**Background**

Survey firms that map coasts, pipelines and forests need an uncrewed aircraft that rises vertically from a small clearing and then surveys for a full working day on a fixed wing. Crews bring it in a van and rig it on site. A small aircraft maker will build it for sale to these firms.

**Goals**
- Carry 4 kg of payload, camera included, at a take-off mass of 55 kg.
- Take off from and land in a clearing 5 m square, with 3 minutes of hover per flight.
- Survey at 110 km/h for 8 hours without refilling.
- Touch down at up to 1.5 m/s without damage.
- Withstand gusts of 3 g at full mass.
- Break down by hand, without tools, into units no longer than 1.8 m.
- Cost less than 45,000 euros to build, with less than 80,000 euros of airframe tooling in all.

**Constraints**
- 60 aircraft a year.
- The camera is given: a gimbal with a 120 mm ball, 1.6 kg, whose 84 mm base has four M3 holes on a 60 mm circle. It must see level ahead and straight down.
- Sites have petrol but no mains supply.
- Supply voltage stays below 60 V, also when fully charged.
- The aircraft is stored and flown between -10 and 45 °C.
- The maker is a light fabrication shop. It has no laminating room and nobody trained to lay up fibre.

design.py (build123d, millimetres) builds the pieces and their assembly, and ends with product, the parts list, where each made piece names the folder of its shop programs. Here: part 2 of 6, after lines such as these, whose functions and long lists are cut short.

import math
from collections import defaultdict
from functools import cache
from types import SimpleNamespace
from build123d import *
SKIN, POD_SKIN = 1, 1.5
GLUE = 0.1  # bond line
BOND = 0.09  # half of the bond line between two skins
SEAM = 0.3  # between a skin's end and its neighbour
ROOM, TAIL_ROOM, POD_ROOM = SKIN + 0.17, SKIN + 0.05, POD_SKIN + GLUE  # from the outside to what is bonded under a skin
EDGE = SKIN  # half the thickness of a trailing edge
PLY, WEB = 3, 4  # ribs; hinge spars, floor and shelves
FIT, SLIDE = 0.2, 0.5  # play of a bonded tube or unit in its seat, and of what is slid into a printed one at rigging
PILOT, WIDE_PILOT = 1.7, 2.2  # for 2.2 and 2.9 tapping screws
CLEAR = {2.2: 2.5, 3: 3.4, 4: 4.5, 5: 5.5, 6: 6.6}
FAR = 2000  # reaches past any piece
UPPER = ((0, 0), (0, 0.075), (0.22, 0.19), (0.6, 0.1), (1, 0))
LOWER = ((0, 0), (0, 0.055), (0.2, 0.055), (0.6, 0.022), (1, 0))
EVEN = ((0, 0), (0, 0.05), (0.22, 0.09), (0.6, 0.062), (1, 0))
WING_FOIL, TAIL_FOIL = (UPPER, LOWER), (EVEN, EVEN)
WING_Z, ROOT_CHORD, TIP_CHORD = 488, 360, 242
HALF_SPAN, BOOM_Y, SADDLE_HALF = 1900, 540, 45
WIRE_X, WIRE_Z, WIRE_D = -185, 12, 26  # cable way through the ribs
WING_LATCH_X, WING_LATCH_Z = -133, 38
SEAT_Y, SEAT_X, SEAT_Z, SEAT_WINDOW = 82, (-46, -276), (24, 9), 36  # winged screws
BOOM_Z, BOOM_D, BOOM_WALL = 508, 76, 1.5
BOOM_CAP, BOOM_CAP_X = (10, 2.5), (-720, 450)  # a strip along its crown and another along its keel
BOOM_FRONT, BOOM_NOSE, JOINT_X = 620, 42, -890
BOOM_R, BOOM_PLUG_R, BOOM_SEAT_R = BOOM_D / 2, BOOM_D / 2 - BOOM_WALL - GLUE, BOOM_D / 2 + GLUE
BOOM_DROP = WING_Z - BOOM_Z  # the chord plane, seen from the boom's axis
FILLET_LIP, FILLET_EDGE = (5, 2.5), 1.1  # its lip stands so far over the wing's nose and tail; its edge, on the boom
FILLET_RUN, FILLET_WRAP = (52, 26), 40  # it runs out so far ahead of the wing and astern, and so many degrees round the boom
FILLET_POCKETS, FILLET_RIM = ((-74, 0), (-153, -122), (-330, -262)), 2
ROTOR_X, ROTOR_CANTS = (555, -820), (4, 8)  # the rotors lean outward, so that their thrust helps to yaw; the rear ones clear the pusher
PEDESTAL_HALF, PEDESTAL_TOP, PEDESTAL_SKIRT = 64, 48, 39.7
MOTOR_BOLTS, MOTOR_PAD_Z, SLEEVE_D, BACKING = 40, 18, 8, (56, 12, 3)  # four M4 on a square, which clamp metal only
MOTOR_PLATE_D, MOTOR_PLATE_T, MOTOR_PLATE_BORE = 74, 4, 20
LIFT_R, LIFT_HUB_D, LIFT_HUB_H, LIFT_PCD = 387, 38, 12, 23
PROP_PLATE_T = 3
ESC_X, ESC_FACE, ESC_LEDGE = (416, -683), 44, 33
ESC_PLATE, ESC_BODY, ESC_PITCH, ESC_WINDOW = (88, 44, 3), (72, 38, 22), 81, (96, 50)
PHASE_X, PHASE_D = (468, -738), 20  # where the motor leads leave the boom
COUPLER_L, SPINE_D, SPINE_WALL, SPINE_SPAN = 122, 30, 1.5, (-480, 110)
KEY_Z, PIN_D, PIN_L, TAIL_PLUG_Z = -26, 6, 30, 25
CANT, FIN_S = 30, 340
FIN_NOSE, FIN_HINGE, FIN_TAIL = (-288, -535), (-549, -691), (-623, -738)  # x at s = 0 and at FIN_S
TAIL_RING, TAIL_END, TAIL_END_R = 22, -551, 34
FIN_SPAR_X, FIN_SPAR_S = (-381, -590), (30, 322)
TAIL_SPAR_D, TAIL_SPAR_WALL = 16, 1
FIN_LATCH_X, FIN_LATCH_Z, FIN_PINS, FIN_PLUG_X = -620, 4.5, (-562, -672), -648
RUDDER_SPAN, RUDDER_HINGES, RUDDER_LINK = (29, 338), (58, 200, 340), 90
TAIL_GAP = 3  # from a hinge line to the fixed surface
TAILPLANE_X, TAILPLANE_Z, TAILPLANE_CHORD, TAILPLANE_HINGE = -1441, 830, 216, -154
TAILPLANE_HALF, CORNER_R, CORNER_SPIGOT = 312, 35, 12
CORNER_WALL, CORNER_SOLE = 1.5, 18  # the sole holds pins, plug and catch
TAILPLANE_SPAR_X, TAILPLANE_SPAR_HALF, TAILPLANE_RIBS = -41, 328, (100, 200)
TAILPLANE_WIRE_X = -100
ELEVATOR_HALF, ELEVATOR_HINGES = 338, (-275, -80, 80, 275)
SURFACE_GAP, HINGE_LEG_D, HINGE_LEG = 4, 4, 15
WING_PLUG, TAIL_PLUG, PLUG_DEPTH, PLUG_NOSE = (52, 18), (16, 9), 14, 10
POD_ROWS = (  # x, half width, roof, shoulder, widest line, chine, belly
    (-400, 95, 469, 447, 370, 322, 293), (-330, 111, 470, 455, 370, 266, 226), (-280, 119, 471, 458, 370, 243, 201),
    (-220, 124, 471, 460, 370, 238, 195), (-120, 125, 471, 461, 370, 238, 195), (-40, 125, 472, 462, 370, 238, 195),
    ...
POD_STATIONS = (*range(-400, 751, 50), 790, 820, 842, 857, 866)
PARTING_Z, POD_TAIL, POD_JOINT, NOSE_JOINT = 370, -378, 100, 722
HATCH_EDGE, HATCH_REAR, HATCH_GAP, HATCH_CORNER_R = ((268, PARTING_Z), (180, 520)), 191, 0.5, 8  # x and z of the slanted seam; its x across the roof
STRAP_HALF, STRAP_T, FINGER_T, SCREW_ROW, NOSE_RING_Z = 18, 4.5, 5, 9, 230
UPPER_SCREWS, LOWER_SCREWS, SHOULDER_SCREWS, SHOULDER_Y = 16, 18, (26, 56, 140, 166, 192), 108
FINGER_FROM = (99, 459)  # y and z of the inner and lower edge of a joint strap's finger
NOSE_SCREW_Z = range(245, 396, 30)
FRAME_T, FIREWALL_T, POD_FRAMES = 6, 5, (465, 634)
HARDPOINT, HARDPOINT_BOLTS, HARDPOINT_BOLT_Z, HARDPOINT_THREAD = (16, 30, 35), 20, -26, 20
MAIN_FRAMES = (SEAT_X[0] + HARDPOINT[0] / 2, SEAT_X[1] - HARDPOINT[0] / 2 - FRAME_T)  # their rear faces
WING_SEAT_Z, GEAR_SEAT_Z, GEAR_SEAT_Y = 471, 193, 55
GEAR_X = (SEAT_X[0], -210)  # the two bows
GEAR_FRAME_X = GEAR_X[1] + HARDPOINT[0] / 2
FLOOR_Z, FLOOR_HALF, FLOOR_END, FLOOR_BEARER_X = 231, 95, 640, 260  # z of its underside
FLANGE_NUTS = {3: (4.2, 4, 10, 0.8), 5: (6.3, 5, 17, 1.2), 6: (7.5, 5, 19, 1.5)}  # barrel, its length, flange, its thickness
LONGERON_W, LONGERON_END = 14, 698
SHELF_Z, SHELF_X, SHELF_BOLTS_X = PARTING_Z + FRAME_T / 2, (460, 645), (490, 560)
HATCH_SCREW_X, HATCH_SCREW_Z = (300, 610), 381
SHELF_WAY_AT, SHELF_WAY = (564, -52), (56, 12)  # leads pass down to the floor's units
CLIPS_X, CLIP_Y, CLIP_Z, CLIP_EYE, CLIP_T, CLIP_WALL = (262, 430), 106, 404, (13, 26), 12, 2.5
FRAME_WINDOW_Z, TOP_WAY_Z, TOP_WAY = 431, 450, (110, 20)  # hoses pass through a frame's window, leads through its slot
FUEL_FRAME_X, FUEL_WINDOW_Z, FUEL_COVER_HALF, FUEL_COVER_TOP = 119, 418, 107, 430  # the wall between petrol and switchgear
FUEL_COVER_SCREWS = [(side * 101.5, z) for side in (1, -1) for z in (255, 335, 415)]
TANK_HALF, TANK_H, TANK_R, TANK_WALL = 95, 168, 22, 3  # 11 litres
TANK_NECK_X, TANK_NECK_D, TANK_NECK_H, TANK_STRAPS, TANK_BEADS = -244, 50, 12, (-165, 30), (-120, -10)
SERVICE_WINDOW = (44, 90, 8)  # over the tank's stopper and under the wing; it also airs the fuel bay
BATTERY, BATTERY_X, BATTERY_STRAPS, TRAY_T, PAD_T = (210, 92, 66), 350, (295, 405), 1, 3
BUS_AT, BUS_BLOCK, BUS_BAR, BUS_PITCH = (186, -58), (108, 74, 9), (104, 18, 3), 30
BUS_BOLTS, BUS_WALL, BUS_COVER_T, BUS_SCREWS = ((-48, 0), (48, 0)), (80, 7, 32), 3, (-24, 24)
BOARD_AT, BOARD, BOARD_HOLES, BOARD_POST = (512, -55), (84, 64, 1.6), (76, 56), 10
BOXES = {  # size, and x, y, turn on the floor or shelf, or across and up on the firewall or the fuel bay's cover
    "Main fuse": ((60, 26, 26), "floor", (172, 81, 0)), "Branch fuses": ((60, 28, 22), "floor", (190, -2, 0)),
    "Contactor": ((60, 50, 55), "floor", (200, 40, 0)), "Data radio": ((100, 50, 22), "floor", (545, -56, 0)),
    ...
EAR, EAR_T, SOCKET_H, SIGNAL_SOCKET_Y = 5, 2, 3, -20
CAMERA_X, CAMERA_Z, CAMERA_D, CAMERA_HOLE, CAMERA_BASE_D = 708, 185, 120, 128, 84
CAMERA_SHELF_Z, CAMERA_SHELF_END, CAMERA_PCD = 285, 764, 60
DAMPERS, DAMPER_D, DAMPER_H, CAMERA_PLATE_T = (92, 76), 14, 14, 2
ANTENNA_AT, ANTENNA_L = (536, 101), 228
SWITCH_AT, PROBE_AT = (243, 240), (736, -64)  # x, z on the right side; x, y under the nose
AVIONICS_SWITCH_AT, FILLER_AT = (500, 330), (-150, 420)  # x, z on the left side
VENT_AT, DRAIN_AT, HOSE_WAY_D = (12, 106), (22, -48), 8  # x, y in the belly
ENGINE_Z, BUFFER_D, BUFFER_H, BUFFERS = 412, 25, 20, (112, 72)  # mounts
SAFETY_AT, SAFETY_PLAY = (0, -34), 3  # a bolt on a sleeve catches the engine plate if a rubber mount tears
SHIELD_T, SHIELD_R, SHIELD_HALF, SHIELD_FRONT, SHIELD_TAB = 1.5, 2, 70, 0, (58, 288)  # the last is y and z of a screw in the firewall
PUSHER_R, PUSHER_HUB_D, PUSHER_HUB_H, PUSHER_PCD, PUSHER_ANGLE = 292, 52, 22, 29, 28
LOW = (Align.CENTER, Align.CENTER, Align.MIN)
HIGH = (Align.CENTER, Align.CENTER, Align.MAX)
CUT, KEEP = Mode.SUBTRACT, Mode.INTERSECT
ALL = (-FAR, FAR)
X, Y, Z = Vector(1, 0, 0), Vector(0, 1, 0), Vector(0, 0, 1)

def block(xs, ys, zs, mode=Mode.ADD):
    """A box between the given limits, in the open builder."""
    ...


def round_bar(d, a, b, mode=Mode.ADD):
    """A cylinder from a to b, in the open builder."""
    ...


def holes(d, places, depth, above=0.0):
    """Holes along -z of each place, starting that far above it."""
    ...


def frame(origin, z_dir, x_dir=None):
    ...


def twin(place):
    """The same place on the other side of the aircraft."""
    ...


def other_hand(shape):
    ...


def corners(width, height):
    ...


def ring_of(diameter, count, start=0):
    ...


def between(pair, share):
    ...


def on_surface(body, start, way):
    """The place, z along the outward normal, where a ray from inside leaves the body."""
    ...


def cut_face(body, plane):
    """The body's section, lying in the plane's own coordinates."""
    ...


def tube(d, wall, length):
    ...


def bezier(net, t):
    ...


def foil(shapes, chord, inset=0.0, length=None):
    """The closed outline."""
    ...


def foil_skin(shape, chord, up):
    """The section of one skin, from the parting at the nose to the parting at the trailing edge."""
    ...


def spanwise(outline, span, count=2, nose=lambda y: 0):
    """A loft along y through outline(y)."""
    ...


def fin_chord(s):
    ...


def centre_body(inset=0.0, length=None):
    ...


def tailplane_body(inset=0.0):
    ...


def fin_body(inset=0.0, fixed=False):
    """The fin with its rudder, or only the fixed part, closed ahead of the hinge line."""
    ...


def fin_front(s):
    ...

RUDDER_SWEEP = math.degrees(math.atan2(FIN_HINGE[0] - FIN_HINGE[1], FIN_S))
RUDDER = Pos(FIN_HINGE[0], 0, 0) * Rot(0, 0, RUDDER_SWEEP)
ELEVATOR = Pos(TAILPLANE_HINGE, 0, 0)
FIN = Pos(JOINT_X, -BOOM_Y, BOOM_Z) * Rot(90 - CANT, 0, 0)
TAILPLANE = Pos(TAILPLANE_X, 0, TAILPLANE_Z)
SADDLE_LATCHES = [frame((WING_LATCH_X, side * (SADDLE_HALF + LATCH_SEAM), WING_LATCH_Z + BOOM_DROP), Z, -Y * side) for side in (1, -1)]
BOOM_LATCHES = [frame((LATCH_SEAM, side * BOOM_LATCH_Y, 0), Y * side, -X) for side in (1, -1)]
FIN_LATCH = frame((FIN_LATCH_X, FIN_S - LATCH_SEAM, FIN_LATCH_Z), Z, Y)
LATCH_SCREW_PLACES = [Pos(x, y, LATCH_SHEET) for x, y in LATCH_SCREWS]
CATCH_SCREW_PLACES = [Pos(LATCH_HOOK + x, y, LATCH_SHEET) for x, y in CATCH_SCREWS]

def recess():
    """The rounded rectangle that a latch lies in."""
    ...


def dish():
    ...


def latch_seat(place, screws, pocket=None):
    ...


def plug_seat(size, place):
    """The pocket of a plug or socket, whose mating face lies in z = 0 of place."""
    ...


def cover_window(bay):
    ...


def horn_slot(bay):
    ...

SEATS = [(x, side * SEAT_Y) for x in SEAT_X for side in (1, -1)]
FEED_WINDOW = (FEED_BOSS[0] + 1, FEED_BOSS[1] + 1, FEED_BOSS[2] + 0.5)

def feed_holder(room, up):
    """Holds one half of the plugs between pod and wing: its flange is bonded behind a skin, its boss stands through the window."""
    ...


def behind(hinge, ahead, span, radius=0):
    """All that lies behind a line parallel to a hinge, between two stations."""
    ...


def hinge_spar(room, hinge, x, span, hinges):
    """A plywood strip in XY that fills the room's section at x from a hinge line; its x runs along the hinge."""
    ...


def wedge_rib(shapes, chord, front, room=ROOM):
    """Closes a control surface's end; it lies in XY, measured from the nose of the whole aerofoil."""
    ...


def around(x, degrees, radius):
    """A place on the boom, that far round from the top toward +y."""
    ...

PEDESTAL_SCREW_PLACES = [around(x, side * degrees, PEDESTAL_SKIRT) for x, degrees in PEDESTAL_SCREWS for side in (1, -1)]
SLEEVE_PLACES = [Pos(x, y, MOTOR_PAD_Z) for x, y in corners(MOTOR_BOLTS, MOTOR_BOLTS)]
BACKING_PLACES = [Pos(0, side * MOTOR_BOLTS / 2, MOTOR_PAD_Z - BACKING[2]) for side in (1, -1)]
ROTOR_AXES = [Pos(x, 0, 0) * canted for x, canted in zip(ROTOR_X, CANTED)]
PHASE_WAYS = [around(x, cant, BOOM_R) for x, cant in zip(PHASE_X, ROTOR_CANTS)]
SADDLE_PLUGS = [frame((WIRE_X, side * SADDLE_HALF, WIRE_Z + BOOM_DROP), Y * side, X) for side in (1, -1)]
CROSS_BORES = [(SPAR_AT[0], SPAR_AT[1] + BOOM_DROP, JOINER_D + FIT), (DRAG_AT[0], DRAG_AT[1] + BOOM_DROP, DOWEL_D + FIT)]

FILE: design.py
PLUG_WINDOW = (WING_PLUG[0] + 4, WING_PLUG[1] + 4, 3.5)


@cache
def make_boom_tube_left():
    with BuildPart() as part:
        with BuildSketch(Plane.YZ.offset(JOINT_X + SEAM)):
            Circle(BOOM_R)
            Circle(BOOM_R - BOOM_WALL, mode=CUT)
        extrude(amount=BOOM_FRONT - JOINT_X - SEAM)
        with BuildSketch(Plane.XZ):  # through both walls
            for x, z, d in CROSS_BORES:
                with Locations((x, z)):
                    Circle(d / 2)
            with Locations((WIRE_X, WIRE_Z + BOOM_DROP)):
                RectangleRounded(*PLUG_WINDOW)
        extrude(amount=BOOM_D, both=True, mode=CUT)
        with BuildSketch(Plane.XZ):  # inboard only
            with Locations(*[(x, 0) for x in ESC_X]):
                RectangleRounded(*ESC_WINDOW, 6)
        extrude(amount=BOOM_D, mode=CUT)
        for latch in BOOM_LATCHES:
            add(Pos(JOINT_X, 0, 0) * latch * recess(), mode=CUT)
        for axis in ROTOR_AXES:
            motor_holes(axis)
        holes(PHASE_D, PHASE_WAYS, 10, 1)
    return part.part


def make_boom_tube_right():
    return other_hand(make_boom_tube_left())


def fillet_lip():
    """Points round the wing's root, from its tail over the top and back, as x, z and the outward normal."""
    points = []
    for shape, up, shares in ((UPPER, 1, range(12, -1, -1)), (LOWER, -1, range(1, 13))):
        net = [Vector(-u * ROOT_CHORD, 0, up * (v * ROOT_CHORD + EDGE * u)) for u, v in shape]
        for t in ((k / 12) ** 1.5 for k in shares):
            point, way = bezier(net, t), bezier([b - a for a, b in zip(net, net[1:])], t).normalized()
            points.append((point, Y.cross(way) * up))
    tail = [(Vector(-ROOT_CHORD, 0, 0), (-X).rotate(Axis.Y, angle)) for angle in (0, 25, 60, -60, -25, 0)]
    return [(point + normal * between(FILLET_LIP, -point.X / ROOT_CHORD) + Z * BOOM_DROP, normal) for point, normal in (*tail[:3], *points, *tail[3:])]


def fillet_loop(share, sunk=0.0, flat=False):
    """A loop round the root, that share of the way from the lip to the fillet's edge; sunk into the boom, or flat in its middle plane."""
    net, lip = [], fillet_lip()
    angles = [math.atan2(point.Z, SADDLE_HALF) + math.radians(FILLET_WRAP) * normal.Z * share for point, normal in lip]
    sags = [(2 - math.cos(b - a) - math.cos(c - b)) / 6 for a, b, c in zip(angles, angles[1:], angles[2:])]  # the curve lies so much inside its net
    for (point, normal), angle, sag in zip(lip, angles, [0, *sags, 0]):
        radius = between((BOOM_SEAT_R + FILLET_EDGE, math.hypot(SADDLE_HALF, point.Z)), (1 - share) ** 2.5) * (1 + sag * share) - sunk
        net.append(Vector(point.X + FILLET_RUN[normal.X < 0] * normal.X * share, 0 if flat else radius * math.cos(angle), radius * math.sin(angle)))
    spans = len(net) - 3
    return Wire([Edge.make_bspline(net, [0, 0, 0, *range(spans + 1), spans, spans, spans], 3)])


FILLET_PRINT = Rot(0, 34, 0)  # it lies along the printer's diagonal


@cache
def wing_fillet():
    """Blends the boom's +y side into the wing; it holds joiner, dowel, socket and catch."""
    loops = [fillet_loop(k / 4) for k in range(5)]
    back = [loops[-1], fillet_loop(1, 3), fillet_loop(1, 3, flat=True)]
    skin = [*Shell.make_loft(loops).faces(), *Shell.make_loft(back, ruled=True).faces(), Face(loops[0]), Face(back[-1])]
    with BuildPart() as pocket:  # a thin floor stays on the boom
        add(SADDLE_LATCHES[0] * dish())
        round_bar(2 * (BOOM_SEAT_R + FILLET_EDGE - FIT), (-500, 0, 0), (100, 0, 0), CUT)
    with BuildPart() as hollows:
        for xs in FILLET_POCKETS:
            block(xs, (0, BOOM_D), (-BOOM_D, WING_LATCH_Z + BOOM_DROP - 9))
        add(Pos(0, 0, BOOM_DROP) * centre_body(FILLET_RIM, 0.9 * ROOT_CHORD), mode=KEEP)
    with BuildPart() as part:
        add(Solid(Shell(skin)).fix())
        round_bar(2 * BOOM_SEAT_R, (-500, 0, 0), (100, 0, 0), CUT)
        add([pocket.part, hollows.part], mode=CUT)
        for x, z, d in CROSS_BORES:
            round_bar(d, (x, 0, z), (x, BOOM_D, z), CUT)
        plug_seat(WING_PLUG, SADDLE_PLUGS[0])
        holes(PILOT, [SADDLE_LATCHES[0] * screw for screw in CATCH_SCREW_PLACES], 7.5)
    return part.part


def make_wing_fillet(mirrored=False):
    with BuildPart() as part:
        add(FILLET_PRINT * (other_hand(wing_fillet()) if mirrored else wing_fillet()))
    return part.part


def make_boom_cap():
    with BuildPart() as part:
        block(BOOM_CAP_X, (-BOOM_CAP[0] / 2, BOOM_CAP[0] / 2), (-BOOM_CAP[1], 0))
    return part.part


def make_pedestal():
    """The hump that a lift motor stands on."""
    with BuildPart() as part:
        with BuildSketch(Plane.XZ) as side:  # the skirt's wavy edge
            half = [(PEDESTAL_HALF, 50), (PEDESTAL_HALF, 27), (30, 27), (19, 14)]
            Polygon(*half, *[(-x, z) for x, z in reversed(half)], align=None)
            fillet(side.vertices().filter_by(lambda v: v.Y < 40), 6)
        extrude(amount=BOOM_D, both=True)
        round_bar(2 * PEDESTAL_SKIRT, (-100, 0, 0), (100, 0, 0), KEEP)
        for z, length, width in ((20, 68, 29), (34, 52, 30), (PEDESTAL_TOP, MOTOR_PLATE_D / 2 + 4, MOTOR_PLATE_D / 2)):
            with BuildSketch(Plane.XY.offset(z)):
                Ellipse(length, width)
        loft()
        round_bar(2 * BOOM_SEAT_R, (-100, 0, 0), (100, 0, 0), CUT)
        holes(SLEEVE_D + FIT, SLEEVE_PLACES, 0, PEDESTAL_TOP)
        holes(CLEAR[2.2], PEDESTAL_SCREW_PLACES, 3)
        holes(5, PEDESTAL_SCREW_PLACES, 0, 30)
    return part.part


def make_motor_plate():
    with BuildPart() as part:
        Cylinder(MOTOR_PLATE_D / 2, MOTOR_PLATE_T, align=LOW)
        with Locations((0, 0, MOTOR_PLATE_T)):
            Hole(MOTOR_PLATE_BORE / 2)
            with GridLocations(MOTOR_BOLTS, MOTOR_BOLTS, 2, 2):
                Hole(CLEAR[4] / 2)
    return part.part


def make_motor_backing():
    """Takes two screw heads, and spreads the rotor's lift over the pad."""
    with BuildPart() as part:
        with BuildSketch():
            RectangleRounded(*BACKING[:2], 3)
            with GridLocations(MOTOR_BOLTS, 0, 2, 1):
                Circle(CLEAR[4] / 2, mode=CUT)
        extrude(amount=BACKING[2])
    return part.part


def make_motor_sleeve():
    return tube(SLEEVE_D, (SLEEVE_D - WASHERS[4][0]) / 2, PEDESTAL_TOP - MOTOR_PAD_Z)


def motor_pad(axis):
    """Backs the tube's wall under a motor, in the open builder."""
    with Locations(axis):
        block((-BACKING[0] / 2, BACKING[0] / 2), (-BOOM_R, BOOM_R), (MOTOR_PAD_Z, BOOM_R))
    with Locations(*[axis * screw * Pos(0, 0, -1) for screw in PEDESTAL_SCREW_PLACES]):
        Cylinder(3, 6.5, align=HIGH)


def motor_holes(axis):
    holes(SLEEVE_D + FIT, [axis * sleeve for sleeve in SLEEVE_PLACES], BOOM_D, BOOM_D)  # the lower ones let the screws in
    holes(PILOT, [axis * screw for screw in PEDESTAL_SCREW_PLACES], 8)


def make_boom_nose():
    """Cap of the boom; its plug backs the front motor. The origin is at the tube's end."""
    motor = Pos(ROTOR_X[0] - BOOM_FRONT, 0, 0)
    with BuildPart() as part:
        with BuildSketch(Plane.YZ):
            Circle(BOOM_PLUG_R)
            Circle(BOOM_PLUG_R - 2, mode=CUT)
        extrude(amount=motor.position.X - 52)
        motor_pad(motor)
        round_bar(2 * BOOM_PLUG_R, (0, 0, 0), (-200, 0, 0), KEEP)
        with BuildSketch():
            Ellipse(BOOM_NOSE, BOOM_R)
            Ellipse(BOOM_NOSE - 2, BOOM_PLUG_R - 2, mode=CUT)
            Rectangle(BOOM_D, BOOM_D, align=(Align.MIN, Align.MIN), mode=KEEP)
        revolve(axis=Axis.X)
        for side in (1, -1):  # air slots for the controller
            with BuildSketch(Plane(around(16, side * 50, 20))):
                SlotOverall(18, 4)
            extrude(amount=30, mode=CUT)
        motor_holes(motor)
    return part.part


JOINT_PLUG = frame((0, 0, TAIL_PLUG_Z), -X, Y)


@cache
def make_boom_coupler_left():
    """Fills the boom's rear end: socket for the tail's spine, latch seats and backing of the rear motor."""
    motor = Pos(-JOINT_X, 0, 0) * ROTOR_AXES[1]
    with BuildPart() as part:
        for span in ((0, 5), (COUPLER_L - 5, COUPLER_L)):
            block(span, (-BOOM_R, BOOM_R), (-BOOM_R, BOOM_R))
        block((0, 46), (-BOOM_R, BOOM_R), (-14, 14))
        block((0, 18), (-12, 12), (-BOOM_R, BOOM_R))
        round_bar(SPINE_D + 8, (0, 0, 0), (COUPLER_L, 0, 0))
        with BuildSketch(Plane.YZ):  # upper half of a sleeve
            Rectangle(BOOM_D, BOOM_R, align=(Align.CENTER, Align.MIN))
            Circle(BOOM_PLUG_R - 2, mode=CUT)
        extrude(amount=COUPLER_L)
        motor_pad(motor)
        round_bar(2 * BOOM_PLUG_R, (0, 0, 0), (COUPLER_L, 0, 0), KEEP)
        round_bar(SPINE_D + SLIDE, (0, 0, 0), (COUPLER_L, 0, 0), CUT)
        with Locations(frame((0, 0, 0), X)):
            Cone(SPINE_D / 2 + 1.2, SPINE_D / 2, 1.2, align=LOW, mode=CUT)  # lead-in
        round_bar(PIN_D + SLIDE, (0, 0, KEY_Z), (18, 0, KEY_Z), CUT)
        round_bar(9, (PLUG_DEPTH, 0, TAIL_PLUG_Z), (COUPLER_L, 0, TAIL_PLUG_Z), CUT)
        for backing in BACKING_PLACES:  # the backing strips slide in from the front
            with Locations(motor * backing):
                ys = (-(BACKING[1] + SLIDE) / 2, (BACKING[1] + SLIDE) / 2)
                block((-BACKING[0] / 2 - SLIDE, COUPLER_L), ys, (-FIT, BACKING[2]), CUT)
                block((BACKING[0] / 2 + SLIDE, COUPLER_L), ys, (-FIT, BACKING[2] + FIT), CUT)
        plug_seat(TAIL_PLUG, JOINT_PLUG)
        for latch in BOOM_LATCHES:
            latch_seat(latch, LATCH_SCREW_PLACES)
        motor_holes(motor)
    return part.part


def make_boom_coupler_right():
    return other_hand(make_boom_coupler_left())


ESC_SCREWS = [Pos(side * ESC_PITCH / 2, 0, ESC_LEDGE + ESC_PLATE[2]) for side in (1, -1)]


def make_esc_housing():
    """The bulge round a motor controller; z points inboard from the boom's axis."""
    with BuildPart() as part:
        for z, length, width, radius in ((19, 156, 64, 26), (ESC_FACE, 110, 58, 9)):
            with BuildSketch(Plane.XY.offset(z)):
                RectangleRounded(length, width, radius)
        loft()
        fillet(part.faces().sort_by(Axis.Z)[-1].edges(), 4)
        round_bar(2 * BOOM_SEAT_R, (-100, 0, 0), (100, 0, 0), CUT)
        block(ALL, ALL, (0, ESC_LEDGE - 8), CUT)  # no feather edge
        with BuildSketch(Plane.XY.offset(ESC_LEDGE - 9)):
            RectangleRounded(ESC_WINDOW[0] - 2 * FIT, ESC_WINDOW[1] - 2 * FIT, 6)
        extrude(amount=17)
        with Locations((0, 0, ESC_LEDGE)):
            Box(ESC_PLATE[0] + 0.6, ESC_PLATE[1] + 0.6, 20, align=LOW, mode=CUT)
            Box(ESC_BODY[0] + 1, ESC_BODY[1] + 1, 20, align=HIGH, mode=CUT)
        holes(WIDE_PILOT, ESC_SCREWS, 15)
    return part.part


def prop_plate(d, pcd, count, hole):
    with BuildPart() as part:
        Cylinder(d / 2, PROP_PLATE_T, align=LOW)
        chamfer(part.edges().filter_by(GeomType.CIRCLE).sort_by(Axis.Z)[-1], 0.5)
        with Locations((0, 0, PROP_PLATE_T)):
            with PolarLocations(pcd / 2, count, 180 / count):
                Hole(hole / 2)
    return part.part


def make_lift_prop_plate():
    return prop_plate(LIFT_HUB_D - 2, LIFT_PCD, 4, CLEAR[4])


def make_pusher_plate():
    return prop_plate(PUSHER_HUB_D - 8, PUSHER_PCD, 6, CLEAR[5])


# ================================================================ tail booms and fins, origin on the axis at the joint
@cache
def tail_boom_body(inset=0.0):
    slope = (BOOM_R - TAIL_END_R) / (-TAIL_RING - TAIL_END - TAIL_END_R)
    with BuildPart() as part:
        with BuildSketch(Plane.XZ):
            with BuildLine():
                dome, radius = TAIL_END + TAIL_END_R, TAIL_END_R - inset
                Polyline((dome - radius, 0), (inset, 0), (inset, BOOM_R + slope * (TAIL_RING + inset) - inset), (dome, radius))
                CenterArc((dome, 0), radius, 90, 90)
            make_face()
        revolve(axis=Axis.X)
    return Rot(180, 0, 0) * part.part


@cache
def tail_body(inset=0.0):
    with BuildPart() as part:
        add(tail_boom_body(inset))
        add(fin_body(inset, True))
    return part.part


def fin_skin(up):
    with BuildPart() as part:
        add(tail_body())
        add(tail_body(SKIN), mode=CUT)
        block((-FAR, -TAIL_RING - SEAM), (-100, FIN_S - SEAM), (up * BOND, up * 100), KEEP)
        with BuildSketch(Plane(RUDDER)):  # notches for the hinges
            with Locations(*[(TAIL_GAP - 2, y) for y in RUDDER_HINGES]):
                SlotOverall(9, HINGE_LEG_D + 1)
        extrude(amount=20, both=True, mode=CUT)
        if up > 0:
            add(FIN_LATCH * recess(), mode=CUT)
        else:
            cover_window("rudder")
    return part.part


@cache
def make_fin_outer_skin_right():
    return fin_skin(1)


@cache
def make_fin_inner_skin_right():
    return fin_skin(-1)


def make_fin_outer_skin_left():
    return other_hand(make_fin_outer_skin_right())


def make_fin_inner_skin_left():
    return other_hand(make_fin_inner_skin_right())


FIN_SPAR = [Vector(between(FIN_SPAR_X, s / FIN_S), s, 0) for s in FIN_SPAR_S]
FIN_SPAR_L = round((FIN_SPAR[1] - FIN_SPAR[0]).length)
FIN_PLUG = frame((FIN_PLUG_X, FIN_S, 0), Y, X)


@cache
def make_fin_frame_right():
    """Formers on the spine, root rib, hinge post and top rib."""
    with BuildPart() as part:
        for x in (FIN_SPAR[0].X + 22, SPINE_SPAN[0] + 14):
            block((x - 4, x + 4), (-BOOM_R, 40), (-BOOM_R, BOOM_R))
        block((FIN_HINGE[0] - 30, FIN_SPAR[0].X + 26), (36, 40), (-30, 30))
        round_bar(SPINE_D + 5, (SPINE_SPAN[0], 0, 0), (FIN_SPAR[0].X + 26, 0, 0))
        way = (FIN_SPAR[1] - FIN_SPAR[0]).normalized()
        round_bar(TAIL_SPAR_D + 6, FIN_SPAR[0] - way * 14, FIN_SPAR[0] + way * 45)
        round_bar(TAIL_SPAR_D + 4, FIN_SPAR[0], FIN_SPAR[1] + way * 10)
        with Locations(RUDDER):
            block((0, TAIL_GAP + 7), (34, 400), (-20, 20))
            for y in RUDDER_HINGES:
                round_bar(10, (0, y, 0), (HINGE_LEG + 2, y, 0))
        block((-FAR, FIN_NOSE[1] - 14), (FIN_S - 19, FIN_S), (-20, 20))
        block((FIN_LATCH_X - 15, FIN_LATCH_X + 15), (FIN_S - 47, FIN_S), (-4, 20))
        add(tail_body(ROOM), mode=KEEP)
        block(ALL, (FIN_S, FAR), ALL, CUT)
        add(behind(RUDDER, TAIL_GAP + ROOM + 0.8, (0, FAR)), mode=CUT)
        for side in (1, -1):  # clear of the skins' inside corners
            block(ALL, (25, 32), (side * 16, side * 30), CUT)
        round_bar(SPINE_D + FIT, (-500, 0, 0), (0, 0, 0), CUT)
        round_bar(TAIL_SPAR_D + FIT, FIN_SPAR[0], FIN_SPAR[1] + way * 40, CUT)
        holes(HINGE_LEG_D + FIT, [RUDDER * frame((0, y, 0), -X) for y in RUDDER_HINGES], HINGE_LEG + 0.5)
        holes(PIN_D + SLIDE, [frame((x, FIN_S, 0), Y) for x in FIN_PINS], PIN_L / 2 + 1)
        latch_seat(FIN_LATCH, LATCH_SCREW_PLACES)
        plug_seat(TAIL_PLUG, FIN_PLUG)
        round_bar(9, (SPINE_SPAN[0], 23, -12), (0, 23, -12), CUT)  # servo leads
        round_bar(12, (SPINE_SPAN[0] - 20, 30, 0), (SPINE_SPAN[0] - 20, 45, 0), CUT)
    return part.part


def make_fin_frame_left():
    return other_hand(make_fin_frame_right())


def make_fin_spar():
    return tube(TAIL_SPAR_D, TAIL_SPAR_WALL, FIN_SPAR_L)


def make_tail_spine():
    return tube(SPINE_D, SPINE_WALL, SPINE_SPAN[1] - SPINE_SPAN[0])


def make_tail_ring():
    """The front end of a tail boom, with the catches."""
    with BuildPart() as part:
        add(tail_boom_body(ROOM))
        block((-2 * TAIL_RING, -TAIL_RING), ALL, ALL, KEEP)
        round_bar(BOOM_D, (-TAIL_RING, 0, 0), (0, 0, 0))
        with BuildSketch(Plane.YZ.offset(-TAIL_RING + 4)):
            Circle(BOOM_R - 4)
            Circle(SPINE_D / 2 + 3, mode=CUT)
        extrude(amount=-2 * TAIL_RING, mode=CUT)
        round_bar(SPINE_D + FIT, (-100, 0, 0), (0, 0, 0), CUT)
        round_bar(PIN_D + FIT, (-PIN_L / 2, 0, KEY_Z), (0, 0, KEY_Z), CUT)
        plug_seat(TAIL_PLUG, JOINT_PLUG)
        for latch in BOOM_LATCHES:
            latch_seat(latch, CATCH_SCREW_PLACES)
    return part.part

def rudder_skin(up):
    with BuildPart() as part:
        add(spanwise(lambda s: foil_skin(EVEN, fin_chord(s), up), (0, FIN_S), nose=lambda s: between(FIN_NOSE, s / FIN_S)))
        add(behind(RUDDER, -SURFACE_GAP, RUDDER_SPAN), mode=KEEP)
        if up < 0:
            horn_slot("rudder")
    return part.part


def make_rudder_outer_skin_right():
    return rudder_skin(1)


def make_rudder_inner_skin_right():
    return rudder_skin(-1)


def make_rudder_outer_skin_left():
    return other_hand(make_rudder_outer_skin_right())


def make_rudder_inner_skin_left():
    return other_hand(make_rudder_inner_skin_right())


def make_rudder_spar():
    return hinge_spar(fin_body(ROOM), RUDDER, -SURFACE_GAP - WEB, (35, 367), RUDDER_HINGES)


RUDDER_RIBS = (RUDDER_SPAN[0] + 0.5, RUDDER_SPAN[1] - PLY - 0.5)


def make_rudder_rib(number):
    s = RUDDER_RIBS[number - 1] + PLY
    front = between(FIN_NOSE, s / FIN_S) - between(FIN_HINGE, s / FIN_S) + (SURFACE_GAP + WEB) / math.cos(math.radians(RUDDER_SWEEP))
    return wedge_rib(TAIL_FOIL, fin_chord(s), front + GLUE)


# ================================================================ tailplane, origin at the middle of its leading edge
TAILPLANE_FRONT = -TAILPLANE_HINGE - TAIL_GAP
FIN_AT_TAILPLANE = TAILPLANE.inverse() * FIN


def tail_skin(up, half, xs):
    with BuildPart() as part:
        add(spanwise(lambda y: foil_skin(EVEN, TAILPLANE_CHORD, up), (-half, half)))
        block(xs, ALL, ALL, KEEP)
    return part.part


def make_tailplane_top_skin():
    return tail_skin(1, TAILPLANE_HALF - SEAM, (-TAILPLANE_FRONT, FAR))


def make_tailplane_bottom_skin():
    with BuildPart() as part:
        add(tail_skin(-1, TAILPLANE_HALF - SEAM, (-TAILPLANE_FRONT, FAR)))
        cover_window("elevator")
    return part.part


def make_elevator_top_skin():
    return tail_skin(1, ELEVATOR_HALF, (-FAR, TAILPLANE_HINGE - SURFACE_GAP))


def make_elevator_bottom_skin():
    with BuildPart() as part:
        add(tail_skin(-1, ELEVATOR_HALF, (-FAR, TAILPLANE_HINGE - SURFACE_GAP)))
        horn_slot("elevator")
    return part.part


def make_tailplane_rib():
    with BuildPart() as part:
        with BuildSketch():
            add(Plane.XZ.to_local_coords(Face(foil(TAIL_FOIL, TAILPLANE_CHORD, SKIN + GLUE, TAILPLANE_FRONT - WEB + SKIN))))
            with Locations((TAILPLANE_SPAR_X, 0)):
                Circle((TAIL_SPAR_D + FIT) / 2, mode=CUT)
            with Locations((TAILPLANE_WIRE_X, 0)):
                SlotOverall(60, 11, mode=CUT)
        extrude(amount=PLY)
    return part.part


def make_tailplane_spar():
    return tube(TAIL_SPAR_D, TAIL_SPAR_WALL, 2 * TAILPLANE_SPAR_HALF)


def make_tailplane_false_spar():
    half = TAILPLANE_HALF - CORNER_SPIGOT - GLUE
    return hinge_spar(tailplane_body(SKIN + GLUE), ELEVATOR, TAIL_GAP, (-half, half), ELEVATOR_HINGES)


def make_elevator_spar():
    return hinge_spar(tailplane_body(TAIL_ROOM), ELEVATOR, -SURFACE_GAP - WEB, (0.5 - ELEVATOR_HALF, ELEVATOR_HALF - 0.5), ELEVATOR_HINGES)


def make_elevator_rib():
    return wedge_rib(TAIL_FOIL, TAILPLANE_CHORD, -TAILPLANE_HINGE + SURFACE_GAP + WEB + GLUE, SKIN + GLUE)


CORNER_APEX = (TAILPLANE_Z - BOOM_Z) * math.tan(math.radians(CANT)) - BOOM_Y


def corner_body(inset=0.0):
    turn = 90 - CANT
    centre = CORNER_APEX + CORNER_R * math.tan(math.radians(turn / 2))
    fin_nose = FIN_NOSE[1] + JOINT_X - TAILPLANE_X
    outlines = [FIN_AT_TAILPLANE * Pos(FIN_NOSE[1], FIN_S, 0) * foil(TAIL_FOIL, fin_chord(FIN_S), inset, fin_front(FIN_S))]
    for angle, share in ((turn, 0.45), (turn * 2 / 3, 0.78), (turn / 3, 0.95), (0, 1)):
        place = Pos(between((fin_nose, 0), share), centre, -CORNER_R) * Rot(angle, 0, 0) * Pos(0, 0, CORNER_R)
        outlines.append(place * foil(TAIL_FOIL, between((fin_chord(FIN_S), TAILPLANE_CHORD), share), inset,
                                     between((fin_front(FIN_S), TAILPLANE_FRONT), share)))
    outlines.append(Pos(0, -TAILPLANE_HALF, 0) * foil(TAIL_FOIL, TAILPLANE_CHORD, inset, TAILPLANE_FRONT))
    return Solid.make_loft(outlines)


@cache
def make_tail_corner_right():
    """Turns from the fin's top into the tailplane; it is hollow, and open toward the tailplane."""
    spigot = lambda inset, y: Pos(0, y, 0) * Face(foil(TAIL_FOIL, TAILPLANE_CHORD, inset, TAILPLANE_FRONT))
    with BuildPart() as hollow:
        add(corner_body(CORNER_WALL))
        block(ALL, (-TAILPLANE_HALF - CORNER_WALL, FAR), ALL, CUT)
        extrude(spigot(SKIN + GLUE + CORNER_WALL, -TAILPLANE_HALF - 2 * CORNER_WALL), 2 * CORNER_SPIGOT, Y)
        with Locations(FIN_AT_TAILPLANE):
            block(ALL, (0, FIN_S + CORNER_SOLE), (-30, 30), CUT)
        block((TAILPLANE_SPAR_X - TAIL_SPAR_D / 2 - 2, TAILPLANE_SPAR_X + TAIL_SPAR_D / 2 + 2), (-TAILPLANE_SPAR_HALF - 2, 0), ALL, CUT)
    with BuildPart() as part:
        add(corner_body())
        extrude(spigot(SKIN + GLUE, -TAILPLANE_HALF), CORNER_SPIGOT, Y)
        add(hollow.part, mode=CUT)
        round_bar(TAIL_SPAR_D + FIT, (TAILPLANE_SPAR_X, -TAILPLANE_SPAR_HALF - GLUE, 0), (TAILPLANE_SPAR_X, 0, 0), CUT)
        holes(PIN_D + FIT, [FIN_AT_TAILPLANE * frame((x, FIN_S, 0), -Y) for x in FIN_PINS], PIN_L / 2)
        latch_seat(FIN_AT_TAILPLANE * FIN_LATCH, CATCH_SCREW_PLACES)
        plug_seat(TAIL_PLUG, FIN_AT_TAILPLANE * FIN_PLUG)
    return part.part


def make_tail_corner_left():
    return other_hand(make_tail_corner_right())


# ================================================================ pod, in the aircraft's coordinates
def pod_row(x):
    """The rows at x, on curves that pass through them and never overshoot."""
    k = min(max(sum(row[0] <= x for row in POD_ROWS) - 1, 0), len(POD_ROWS) - 2)
    rates = [[(v - u) / (b[0] - a[0]) for u, v in zip(a, b)] for a, b in zip(POD_ROWS, POD_ROWS[1:])]
    slopes = [rates[0], *([2 * p * q / (p + q) if p * q > 0 else 0 for p, q in zip(a, b)] for a, b in zip(rates, rates[1:])), rates[-1]]
    h = POD_ROWS[k + 1][0] - POD_ROWS[k][0]
    t = (x - POD_ROWS[k][0]) / h
    return [(1 + 2 * t) * (1 - t) ** 2 * a + t * (1 - t) ** 2 * h * p + t * t * (3 - 2 * t) * b + t * t * (t - 1) * h * q
            for a, b, p, q in zip(POD_ROWS[k], POD_ROWS[k + 1], slopes[k], slopes[k + 1])]


def pod_net(x):
    """Control points of the left half of a section, from the roof round to the belly."""
    _, half, roof, shoulder, mid, chine, belly = pod_row(x)
    return [Vector(x, half * y, z) for y, z in (
        (0.3, roof), (0.76, between((shoulder, roof), 0.72)), (0.975, shoulder), (0.99, between((mid, shoulder), 0.7)), (1, mid),
        (0.975, between((chine, mid), 0.12)), (0.965, between((chine, belly), 0.12)), (0.76, belly), (0.4, belly))]


def pod_section(x, inset):
    net, ahead, astern = pod_net(x), pod_net(x + 1), pod_net(x - 1)
    across = lambda p: Vector(p.X, -p.Y, p.Z)
    ring = [across(net[0]), *net, across(net[-1])]
    normals = [X.cross((b - a).normalized()) for a, b in zip(ring, ring[1:])]
    for k, (a, b) in enumerate(zip(normals, normals[1:])):
        normal = (a + b).normalized()
        taper = math.hypot(1, (ahead[k] - astern[k]).dot(normal) / 2)
        net[k] -= normal * (inset * min(taper, 2.2) / math.sqrt(normal.dot(a)))
    halves = ([*net[4::-1], *map(across, net[:5])], [*net[4:], *map(across, net[:3:-1])])
    return Wire([Edge.make_bspline(points, [0, 0, *range(9), 8, 8], 2) for points in halves])


@cache
def pod_body(inset=0.0):
    stations = POD_STATIONS if not inset else (POD_STATIONS[0] - 1, *POD_STATIONS[1:-1], POD_STATIONS[-1] - 3) if inset < 2 else POD_STATIONS[:-3]
    return Solid.make_loft([pod_section(x, inset) for x in stations])


def pod_place(x, way, z=PARTING_Z - 20, y=0):
    return on_surface(pod_body(), (x, y, z), way)


def screw_row(x, upper, count):
    edge = max(pod_section(x, 0).edges(), key=lambda e: (e @ 0.5).Z * (1 if upper else -1))
    return [pod_place(x, edge @ ((k + 0.5) / count) - Vector(x, 0, PARTING_Z - 20)) for k in range(count)]


@cache
def pod_screws():
    """The screw heads on each shell."""
    aft, fore = POD_JOINT - SCREW_ROW, POD_JOINT + SCREW_ROW
    shoulder = [pod_place(x, Z, y=side * SHOULDER_Y) for x in SHOULDER_SCREWS for side in (1, -1)]
    return {"Aft tub": screw_row(aft, False, LOWER_SCREWS), "Fore tub": screw_row(fore, False, LOWER_SCREWS),
            "Aft deck": screw_row(aft, True, UPPER_SCREWS) + [p for p in shoulder if p.position.X < POD_JOINT],
            "Mid deck": screw_row(fore, True, UPPER_SCREWS) + [p for p in shoulder if p.position.X > POD_JOINT],
            "Nose cone": [pod_place(NOSE_JOINT + SCREW_ROW, Y * side, z) for z in NOSE_SCREW_Z for side in (1, -1)]}


@cache
def pod_fittings():
    antenna = pod_place(ANTENNA_AT[0], -Z, 300, ANTENNA_AT[1])
    upright = lambda at: frame(at.position, at.z_axis.direction, Z.cross(at.z_axis.direction))
    return {"antennas": [upright(antenna), twin(upright(antenna))], "filler": upright(pod_place(FILLER_AT[0], Y, FILLER_AT[1])),
            "switches": [upright(pod_place(x, way, z)) for (x, z), way in ((SWITCH_AT, -Y), (AVIONICS_SWITCH_AT, Y))],
            "outlets": [pod_place(x, -Z, 300, y) for x, y in (VENT_AT, DRAIN_AT)],
            "hatch": [upright(pod_place(x, Y * side, HATCH_SCREW_Z)) for x in HATCH_SCREW_X for side in (1, -1)],
            "probe": Pos(pod_place(PROBE_AT[0], -Z, 300, PROBE_AT[1]).position)}


@cache
def pod_shell():
    with BuildPart() as part:
        add(pod_body())
        add(pod_body(POD_SKIN), mode=CUT)
    return part.part


TUB_Z, DECK_Z = (0, PARTING_Z - BOND), (PARTING_Z + BOND, FAR)
AFT_X, FORE_X = (POD_TAIL + SEAM, POD_JOINT - SEAM / 2), (POD_JOINT + SEAM / 2, NOSE_JOINT - SEAM / 2)
GEAR_SEATS = [(x, side * GEAR_SEAT_Y) for x in GEAR_X for side in (1, -1)]
HARDPOINT_WINDOW = (HARDPOINT[0] + 2, HARDPOINT[1] + 2, 4)
ANTENNA_HOLE, SWITCH_HOLE, PROBE_HOLE = 6.6, 12.5, 6.3


def hatch_edge(shift, radius=0):
    """All that lies ahead of the slanted seam."""
    (x0, z0), (x1, z1) = HATCH_EDGE
    with BuildPart() as part:
        with Locations(frame((x0, 0, z0), (z1 - z0, 0, x0 - x1), Y)):
            block((-300, 300), (-600, 600), (shift, 900))
        block((HATCH_REAR + shift, FAR), ALL, ALL, KEEP)
        if radius:
            fillet(part.edges().filter_by(Axis.Y).sort_by_distance((HATCH_REAR, 0, z1))[0], radius)
    return part.part


def make_aft_tub():
    with BuildPart() as part:
        add(pod_shell())
        block(AFT_X, ALL, TUB_Z, KEEP)
        with BuildSketch():
            with Locations(*GEAR_SEATS):
                RectangleRounded(*HARDPOINT_WINDOW)
        extrude(amount=FLOOR_Z, mode=CUT)
        holes(CLEAR[2.2], pod_screws()["Aft tub"], 3, 1)
        holes(HOSE_WAY_D, pod_fittings()["outlets"], 5, 1)
    return part.part


def make_fore_tub():
    with BuildPart() as part:
        add(pod_shell())
        block(FORE_X, ALL, TUB_Z, KEEP)
        round_bar(CAMERA_HOLE, (CAMERA_X, 0, 0), (CAMERA_X, 0, 260), CUT)
        holes(CLEAR[2.2], pod_screws()["Fore tub"], 3, 1)
        holes(ANTENNA_HOLE, pod_fittings()["antennas"], 4, 1)
        holes(SWITCH_HOLE, pod_fittings()["switches"], 5, 1)
    return part.part


def make_aft_deck():
    with BuildPart() as part:
        add(pod_shell())
        block(AFT_X, ALL, DECK_Z, KEEP)
        with BuildSketch(Plane.XY.offset(PARTING_Z + 60)):
            with Locations(*SEATS):
                RectangleRounded(*HARDPOINT_WINDOW)
            with Locations((WIRE_X, 0)):
                RectangleRounded(*FEED_WINDOW)
            with Locations((TANK_NECK_X, 0)):
                RectangleRounded(*SERVICE_WINDOW)
        extrude(amount=100, mode=CUT)
        holes(CLEAR[2.2], pod_screws()["Aft deck"], 3, 1)
        holes(SWITCH_HOLE, [pod_fittings()["filler"]], 5, 1)
    return part.part


def make_pod_socket_holder():
    return feed_holder(pod_body(POD_ROOM), -1)


def make_mid_deck():
    with BuildPart() as part:
        add(pod_shell())
        block(FORE_X, ALL, DECK_Z, KEEP)
        add(hatch_edge(-HATCH_GAP, HATCH_CORNER_R), mode=CUT)
        holes(CLEAR[2.2], pod_screws()["Mid deck"], 3, 1)
    return part.part


def make_hatch():
    with BuildPart() as part:
        add(pod_shell())
        block((POD_JOINT, NOSE_JOINT - 2 * SEAM), ALL, DECK_Z, KEEP)
        add(hatch_edge(HATCH_GAP), mode=KEEP)
        holes(CLEAR[4], pod_fittings()["hatch"], 3, 1)
    return part.part


def make_nose_cone():
    with BuildPart() as hollow:
        add(pod_body(POD_SKIN))
        with Locations(pod_fittings()["probe"] * Pos(0, 0, 11)):
            Cone(22, 7, 18, align=HIGH, mode=CUT)  # leaves a boss for the probe's mast
    with BuildPart() as part:
        add(pod_body())
        add(hollow.part, mode=CUT)
        block((NOSE_JOINT + SEAM / 2, FAR), ALL, ALL, KEEP)
        round_bar(CAMERA_HOLE, (CAMERA_X, 0, 0), (CAMERA_X, 0, 260), CUT)
        holes(CLEAR[2.2], pod_screws()["Nose cone"], 3, 1)
        holes(PROBE_HOLE, [pod_fittings()["probe"]], 10, 12)
    return part.part


@cache
def pod_lining(thickness=STRAP_T):
    with BuildPart() as part:
        add(pod_body(POD_ROOM))
        add(pod_body(POD_ROOM + thickness), mode=CUT)
        block((0, NOSE_JOINT + 30), ALL, ALL, KEEP)
    return part.part


JOINT_STRAP_X = (POD_JOINT - STRAP_HALF, POD_JOINT + STRAP_HALF)


def make_lower_joint_strap():
    with BuildPart() as part:
        add(pod_lining())
        block(JOINT_STRAP_X, ALL, (0, PARTING_Z - FRAME_T / 2 - GLUE), KEEP)
        holes(PILOT, pod_screws()["Aft tub"] + pod_screws()["Fore tub"], 9)
    return part.part


def make_upper_joint_strap():
    """Its fingers back the screws along the shoulders."""
    with BuildPart() as part:
        block(JOINT_STRAP_X, ALL, (PARTING_Z + FRAME_T / 2 + GLUE, FAR))
        for side in (1, -1):
            block((SHOULDER_SCREWS[0] - 8, SHOULDER_SCREWS[-1] + 6), (side * FINGER_FROM[0], side * FAR), (FINGER_FROM[1], FAR))
        add(pod_lining(FINGER_T), mode=KEEP)
        holes(PILOT, pod_screws()["Aft deck"] + pod_screws()["Mid deck"], 9)
    return part.part


def make_nose_ring():
    """Bonded in the tub; the hatch rests on it and the nose cone is screwed to it."""
    with BuildPart() as part:
        add(pod_lining())
        block((NOSE_JOINT - STRAP_HALF, NOSE_JOINT + STRAP_HALF), ALL, (NOSE_RING_Z, FAR), KEEP)
        holes(PILOT, pod_screws()["Nose cone"], 9)
    return part.part


def pod_half_width(x, z=PARTING_Z):
    return on_surface(pod_body(POD_ROOM), (x, 0, z), Y).position.Y


def bulkhead(x, thickness, relief=0.0):
    """The largest flat outline that fits the pod from x on, notched for the longerons: y across, z up."""
    smaller = min((cut_face(pod_body(POD_ROOM), Plane.YZ.offset(at)) for at in (x, x + thickness)), key=lambda face: face.area)
    inner = min(pod_half_width(at) for at in (x, x + thickness)) - LONGERON_W - GLUE - relief
    with BuildSketch() as outline:
        add(smaller)
        with Locations(*[(side * (inner + 20), PARTING_Z) for side in (1, -1)]):
            Rectangle(40, FRAME_T + FIT, mode=CUT)
    return outline.sketch


HARDPOINTS = {"wing": [Pos(0, side * SEAT_Y, WING_SEAT_Z) for side in (1, -1)],
              "gear": [Pos(0, side * GEAR_SEAT_Y, GEAR_SEAT_Z) * Rot(180, 0, 0) for side in (1, -1)]}
TANK_Z = FLOOR_Z + WEB


def hardpoint_holes(*kinds):
    """Their bolts' y and z."""
    return [tuple((seat * Pos(0, side * HARDPOINT_BOLTS / 2, HARDPOINT_BOLT_Z)).position)[1:] for kind in kinds for seat in HARDPOINTS[kind] for side in (1, -1)]


def load_frame(x, half, bottom, *kinds):
    """Carries the wing's or the landing gear's hardpoints; a limber hole lets spilt fuel run on to the drain."""
    with BuildPart() as part:
        with BuildSketch():
            outline = add(bulkhead(x, FRAME_T))
            with Locations((0, bottom)):
                RectangleRounded(2 * half, FRAME_WINDOW_Z - bottom, 2, align=(Align.CENTER, Align.MIN), mode=CUT)
            with Locations(*hardpoint_holes(*kinds)):
                Circle(CLEAR[4] / 2, mode=CUT)
            if "gear" in kinds:
                with Locations((0, outline.bounding_box().min.Y)):
                    Circle(HOSE_WAY_D / 2, mode=CUT)
            if "wing" in kinds:
                with Locations((0, TOP_WAY_Z)):
                    SlotOverall(*TOP_WAY, mode=CUT)
            else:
                with Locations((0, PARTING_Z - FRAME_T / 2 - GLUE)):
                    Rectangle(400, 400, align=(Align.CENTER, Align.MIN), mode=CUT)
        extrude(amount=FRAME_T)
    return part.part


def make_front_main_frame():
    return load_frame(MAIN_FRAMES[0], TANK_HALF + 2, FLOOR_Z, "wing", "gear")


def make_rear_main_frame():
    """The tank's end lies against it."""
    return load_frame(MAIN_FRAMES[1], TOP_WAY[0] / 2 + 12, FLOOR_Z + 20, "wing")


def make_gear_frame():
    """A U-frame round the tank, over the rear bow."""
    return load_frame(GEAR_FRAME_X, TANK_HALF + 2, FLOOR_Z, "gear")


def make_fuel_bay_frame():
    """Dams the belly ahead of the tank. Its edges, its cover and the leads in its slot are bedded in fuel-proof sealant."""
    with BuildPart() as part:
        with BuildSketch():
            add(bulkhead(FUEL_FRAME_X, FRAME_T))
            with Locations((0, FLOOR_Z)):
                Rectangle(2 * (FLOOR_HALF + FIT), FUEL_WINDOW_Z - FLOOR_Z, align=(Align.CENTER, Align.MIN), mode=CUT)
            with Locations((0, TOP_WAY_Z)):
                SlotOverall(*TOP_WAY, mode=CUT)
            with Locations(*[(side * (FINGER_FROM[0] + 20 - SLIDE), FINGER_FROM[1] - SLIDE) for side in (1, -1)]):  # for the joint strap's fingers
                Rectangle(40, 40, align=(Align.CENTER, Align.MIN), mode=CUT)
            with Locations(*FUEL_COVER_SCREWS):
                Circle(nut_hole(3) / 2, mode=CUT)
        extrude(amount=FRAME_T)
    return part.part


def make_fuel_bay_cover():
    """Shuts the fuel bay and stops the tank; it is reached by unscrewing the mid deck."""
    with BuildPart() as part:
        with BuildSketch():
            with Locations((0, TANK_Z)):
                RectangleRounded(2 * FUEL_COVER_HALF, FUEL_COVER_TOP - TANK_Z, 6, align=(Align.CENTER, Align.MIN))
            with Locations(*FUEL_COVER_SCREWS):
                Circle(CLEAR[3] / 2, mode=CUT)
            with Locations(*box_holes("cover")):
                Circle(nut_hole(3) / 2, mode=CUT)
        extrude(amount=WEB)
    return part.part


def make_bay_frame(number):
    """A U-frame under the floor and the shelf."""
    x = POD_FRAMES[number - 1]
    with BuildPart() as part:
        with BuildSketch():
            add(bulkhead(x, FRAME_T))
            with Locations((0, PARTING_Z - FRAME_T / 2 - GLUE)):
                Rectangle(400, 400, align=(Align.CENTER, Align.MIN), mode=CUT)
            with Locations((0, FLOOR_Z)):
                RectangleRounded(2 * (floor_half(x) + 2), 400, 2, align=(Align.CENTER, Align.MIN), mode=CUT)
        extrude(amount=FRAME_T)
    return part.part


def make_floor_bearer():
    """Stands in the belly and carries the floor under the batteries."""
    with BuildPart() as part:
        with BuildSketch():
            add(bulkhead(FLOOR_BEARER_X, FRAME_T))
            with Locations((0, FLOOR_Z)):
                Rectangle(400, 400, align=(Align.CENTER, Align.MIN), mode=CUT)
            with Locations(*[(y, FLOOR_Z - 17) for y in (-42, 42)]):
                SlotOverall(60, 14, mode=CUT)
        extrude(amount=FRAME_T)
    return part.part


def make_loom_clip():
    """Stands on a longeron and keeps the harness clear of the batteries; the leads are laid in through its gap."""
    with BuildPart() as part:
        with BuildSketch(Plane.YZ):
            with Locations((3, GLUE)):
                Rectangle(8, CLIP_Z - SHELF_Z - CLIP_EYE[1] / 4, align=Align.MIN)
            with Locations((0, CLIP_Z - SHELF_Z)):
                RectangleRounded(CLIP_EYE[0] + 2 * CLIP_WALL, CLIP_EYE[1] + 2 * CLIP_WALL, 2 + CLIP_WALL)
                RectangleRounded(*CLIP_EYE, 2, mode=CUT)
                Rectangle(4, CLIP_EYE[1], align=(Align.CENTER, Align.MIN), mode=CUT)
        extrude(amount=CLIP_T / 2, both=True)
    return part.part


def nut_hole(d):
    return FLANGE_NUTS[d][0] + FIT


def box_holes(where):
    """Bolt holes of the electronic boxes on the floor, the shelf, the firewall or the fuel bay's cover."""
    return [tuple(Pos(x, y) * Rot(0, 0, turn) * Pos(side * (size[0] / 2 + EAR), 0))[0] for size, on,
            (x, y, turn) in BOXES.values() if on == where for side in (1, -1)]


FIREWALL_WAYS = {"ignition": (80, 410), "generator": (-80, 410), "servo": (77, 433), "fuel": (-77, 433)}
FIREWALL_WAY_D = 14
SHIELD_SCREWS = [(side * SHIELD_TAB[0], SHIELD_TAB[1]) for side in (1, -1)]


def make_firewall():
    with BuildPart() as part:
        with BuildSketch():
            add(bulkhead(POD_TAIL, FIREWALL_T, 1.5))
            with Locations(*[(y, ENGINE_Z + z) for y, z in corners(*BUFFERS)]):
                Circle(nut_hole(6) / 2, mode=CUT)
            with Locations((SAFETY_AT[0], ENGINE_Z + SAFETY_AT[1])):
                Circle(nut_hole(5) / 2, mode=CUT)
            with Locations(*FIREWALL_WAYS.values()):
                Circle(FIREWALL_WAY_D / 2, mode=CUT)
            with Locations(*[(-y, z) for y, z, _ in box_holes("firewall")], *SHIELD_SCREWS):
                Circle(nut_hole(3) / 2, mode=CUT)
        extrude(amount=FIREWALL_T)
    return part.part


@cache
def shelf_bolts():
    return [(x, side * round(pod_half_width(x) - LONGERON_W / 2 - 1)) for x in SHELF_BOLTS_X for side in (1, -1)]


def make_longeron():
    """Backs the seam between tubs and decks."""
    stations = [between((POD_TAIL, LONGERON_END), k / 40) for k in range(41)]
    line = [(x, min(pod_half_width(x, PARTING_Z + side * FRAME_T / 2) for side in (1, -1))) for x in stations]
    with BuildPart() as part:
        with BuildSketch():
            with BuildLine():
                outer, inner = Spline(*line), Spline(*[(x, y - LONGERON_W) for x, y in line])
                Line(outer @ 0, inner @ 0)
                Line(outer @ 1, inner @ 1)
            make_face()
            with Locations(*[(x, y) for x, y in shelf_bolts() if y > 0]):
                Circle(nut_hole(3) / 2, mode=CUT)
        extrude(amount=FRAME_T / 2, both=True)
    return part.part


def floor_half(x):
    return between((FLOOR_HALF, 78), min(max((x - POD_FRAMES[0]) / (FLOOR_END - POD_FRAMES[0]), 0), 1))


def make_floor():
    rear = MAIN_FRAMES[1] + FRAME_T
    with BuildPart() as part:
        with BuildSketch():
            half = [(rear, 85), (rear + 40, FLOOR_HALF), (POD_FRAMES[0], FLOOR_HALF), (FLOOR_END, floor_half(FLOOR_END))]
            Polygon(*[(x, -y) for x, y in half], *reversed(half), align=None)
            with Locations(*[(x, y) for x in (-125, 75, BATTERY_X) for y in (-42, 42)]):
                RectangleRounded(76, 54, 15, mode=CUT)
            with Locations(*box_holes("floor"), *[(BUS_AT[0] + x, BUS_AT[1] + y) for x, y in BUS_BOLTS]):
                Circle(nut_hole(3) / 2, mode=CUT)
        extrude(amount=WEB)
    return part.part


BOARD_POSTS = [(BOARD_AT[0] + x, BOARD_AT[1] + y) for x, y in corners(*BOARD_HOLES)]


def make_avionics_shelf():
    with BuildPart() as part:
        with BuildSketch():
            half = [(x, pod_half_width(x) - 2) for x in (SHELF_X[0], 520, 585)]
            half += [(585, 88), (SHELF_X[1], 84)]  # clears the hatch lugs
            Polygon(*[(x, -y) for x, y in half], *reversed(half), align=None)
            with Locations(*box_holes("shelf"), *BOARD_POSTS, *shelf_bolts()):
                Circle(CLEAR[3] / 2, mode=CUT)
            with Locations(SHELF_WAY_AT):
                SlotOverall(*SHELF_WAY, rotation=90, mode=CUT)
        extrude(amount=WEB)
    return part.part


DAMPER_PLACES = [(CAMERA_X + x, y) for x, y in corners(*DAMPERS)]


def make_camera_shelf():
    rear = POD_FRAMES[1] + FRAME_T
    with BuildPart() as part:
        with BuildSketch():
            add(cut_face(pod_body(POD_ROOM), Plane.XY.offset(CAMERA_SHELF_Z)))
            half = [(rear, 130), (LONGERON_END, 130), (LONGERON_END, 62), (CAMERA_SHELF_END, 50)]
            Polygon(*[(x, -y) for x, y in half], *reversed(half), align=None, mode=KEEP)
            with Locations((CAMERA_X, 0)):
                Circle(CAMERA_BASE_D / 2 + 3, mode=CUT)
            with Locations(*DAMPER_PLACES):
                Circle(CLEAR[3] / 2, mode=CUT)
        extrude(amount=WEB)
    return part.part


def make_camera_plate():
    with BuildPart() as part:
        with BuildSketch():
            RectangleRounded(DAMPERS[0] + DAMPER_D, DAMPERS[1] + DAMPER_D, DAMPER_D / 2)
            Circle(15, mode=CUT)
            with Locations(*corners(*DAMPERS), *ring_of(CAMERA_PCD, 4, 45)):
                Circle(CLEAR[3] / 2, mode=CUT)
        extrude(amount=CAMERA_PLATE_T)
    return part.part
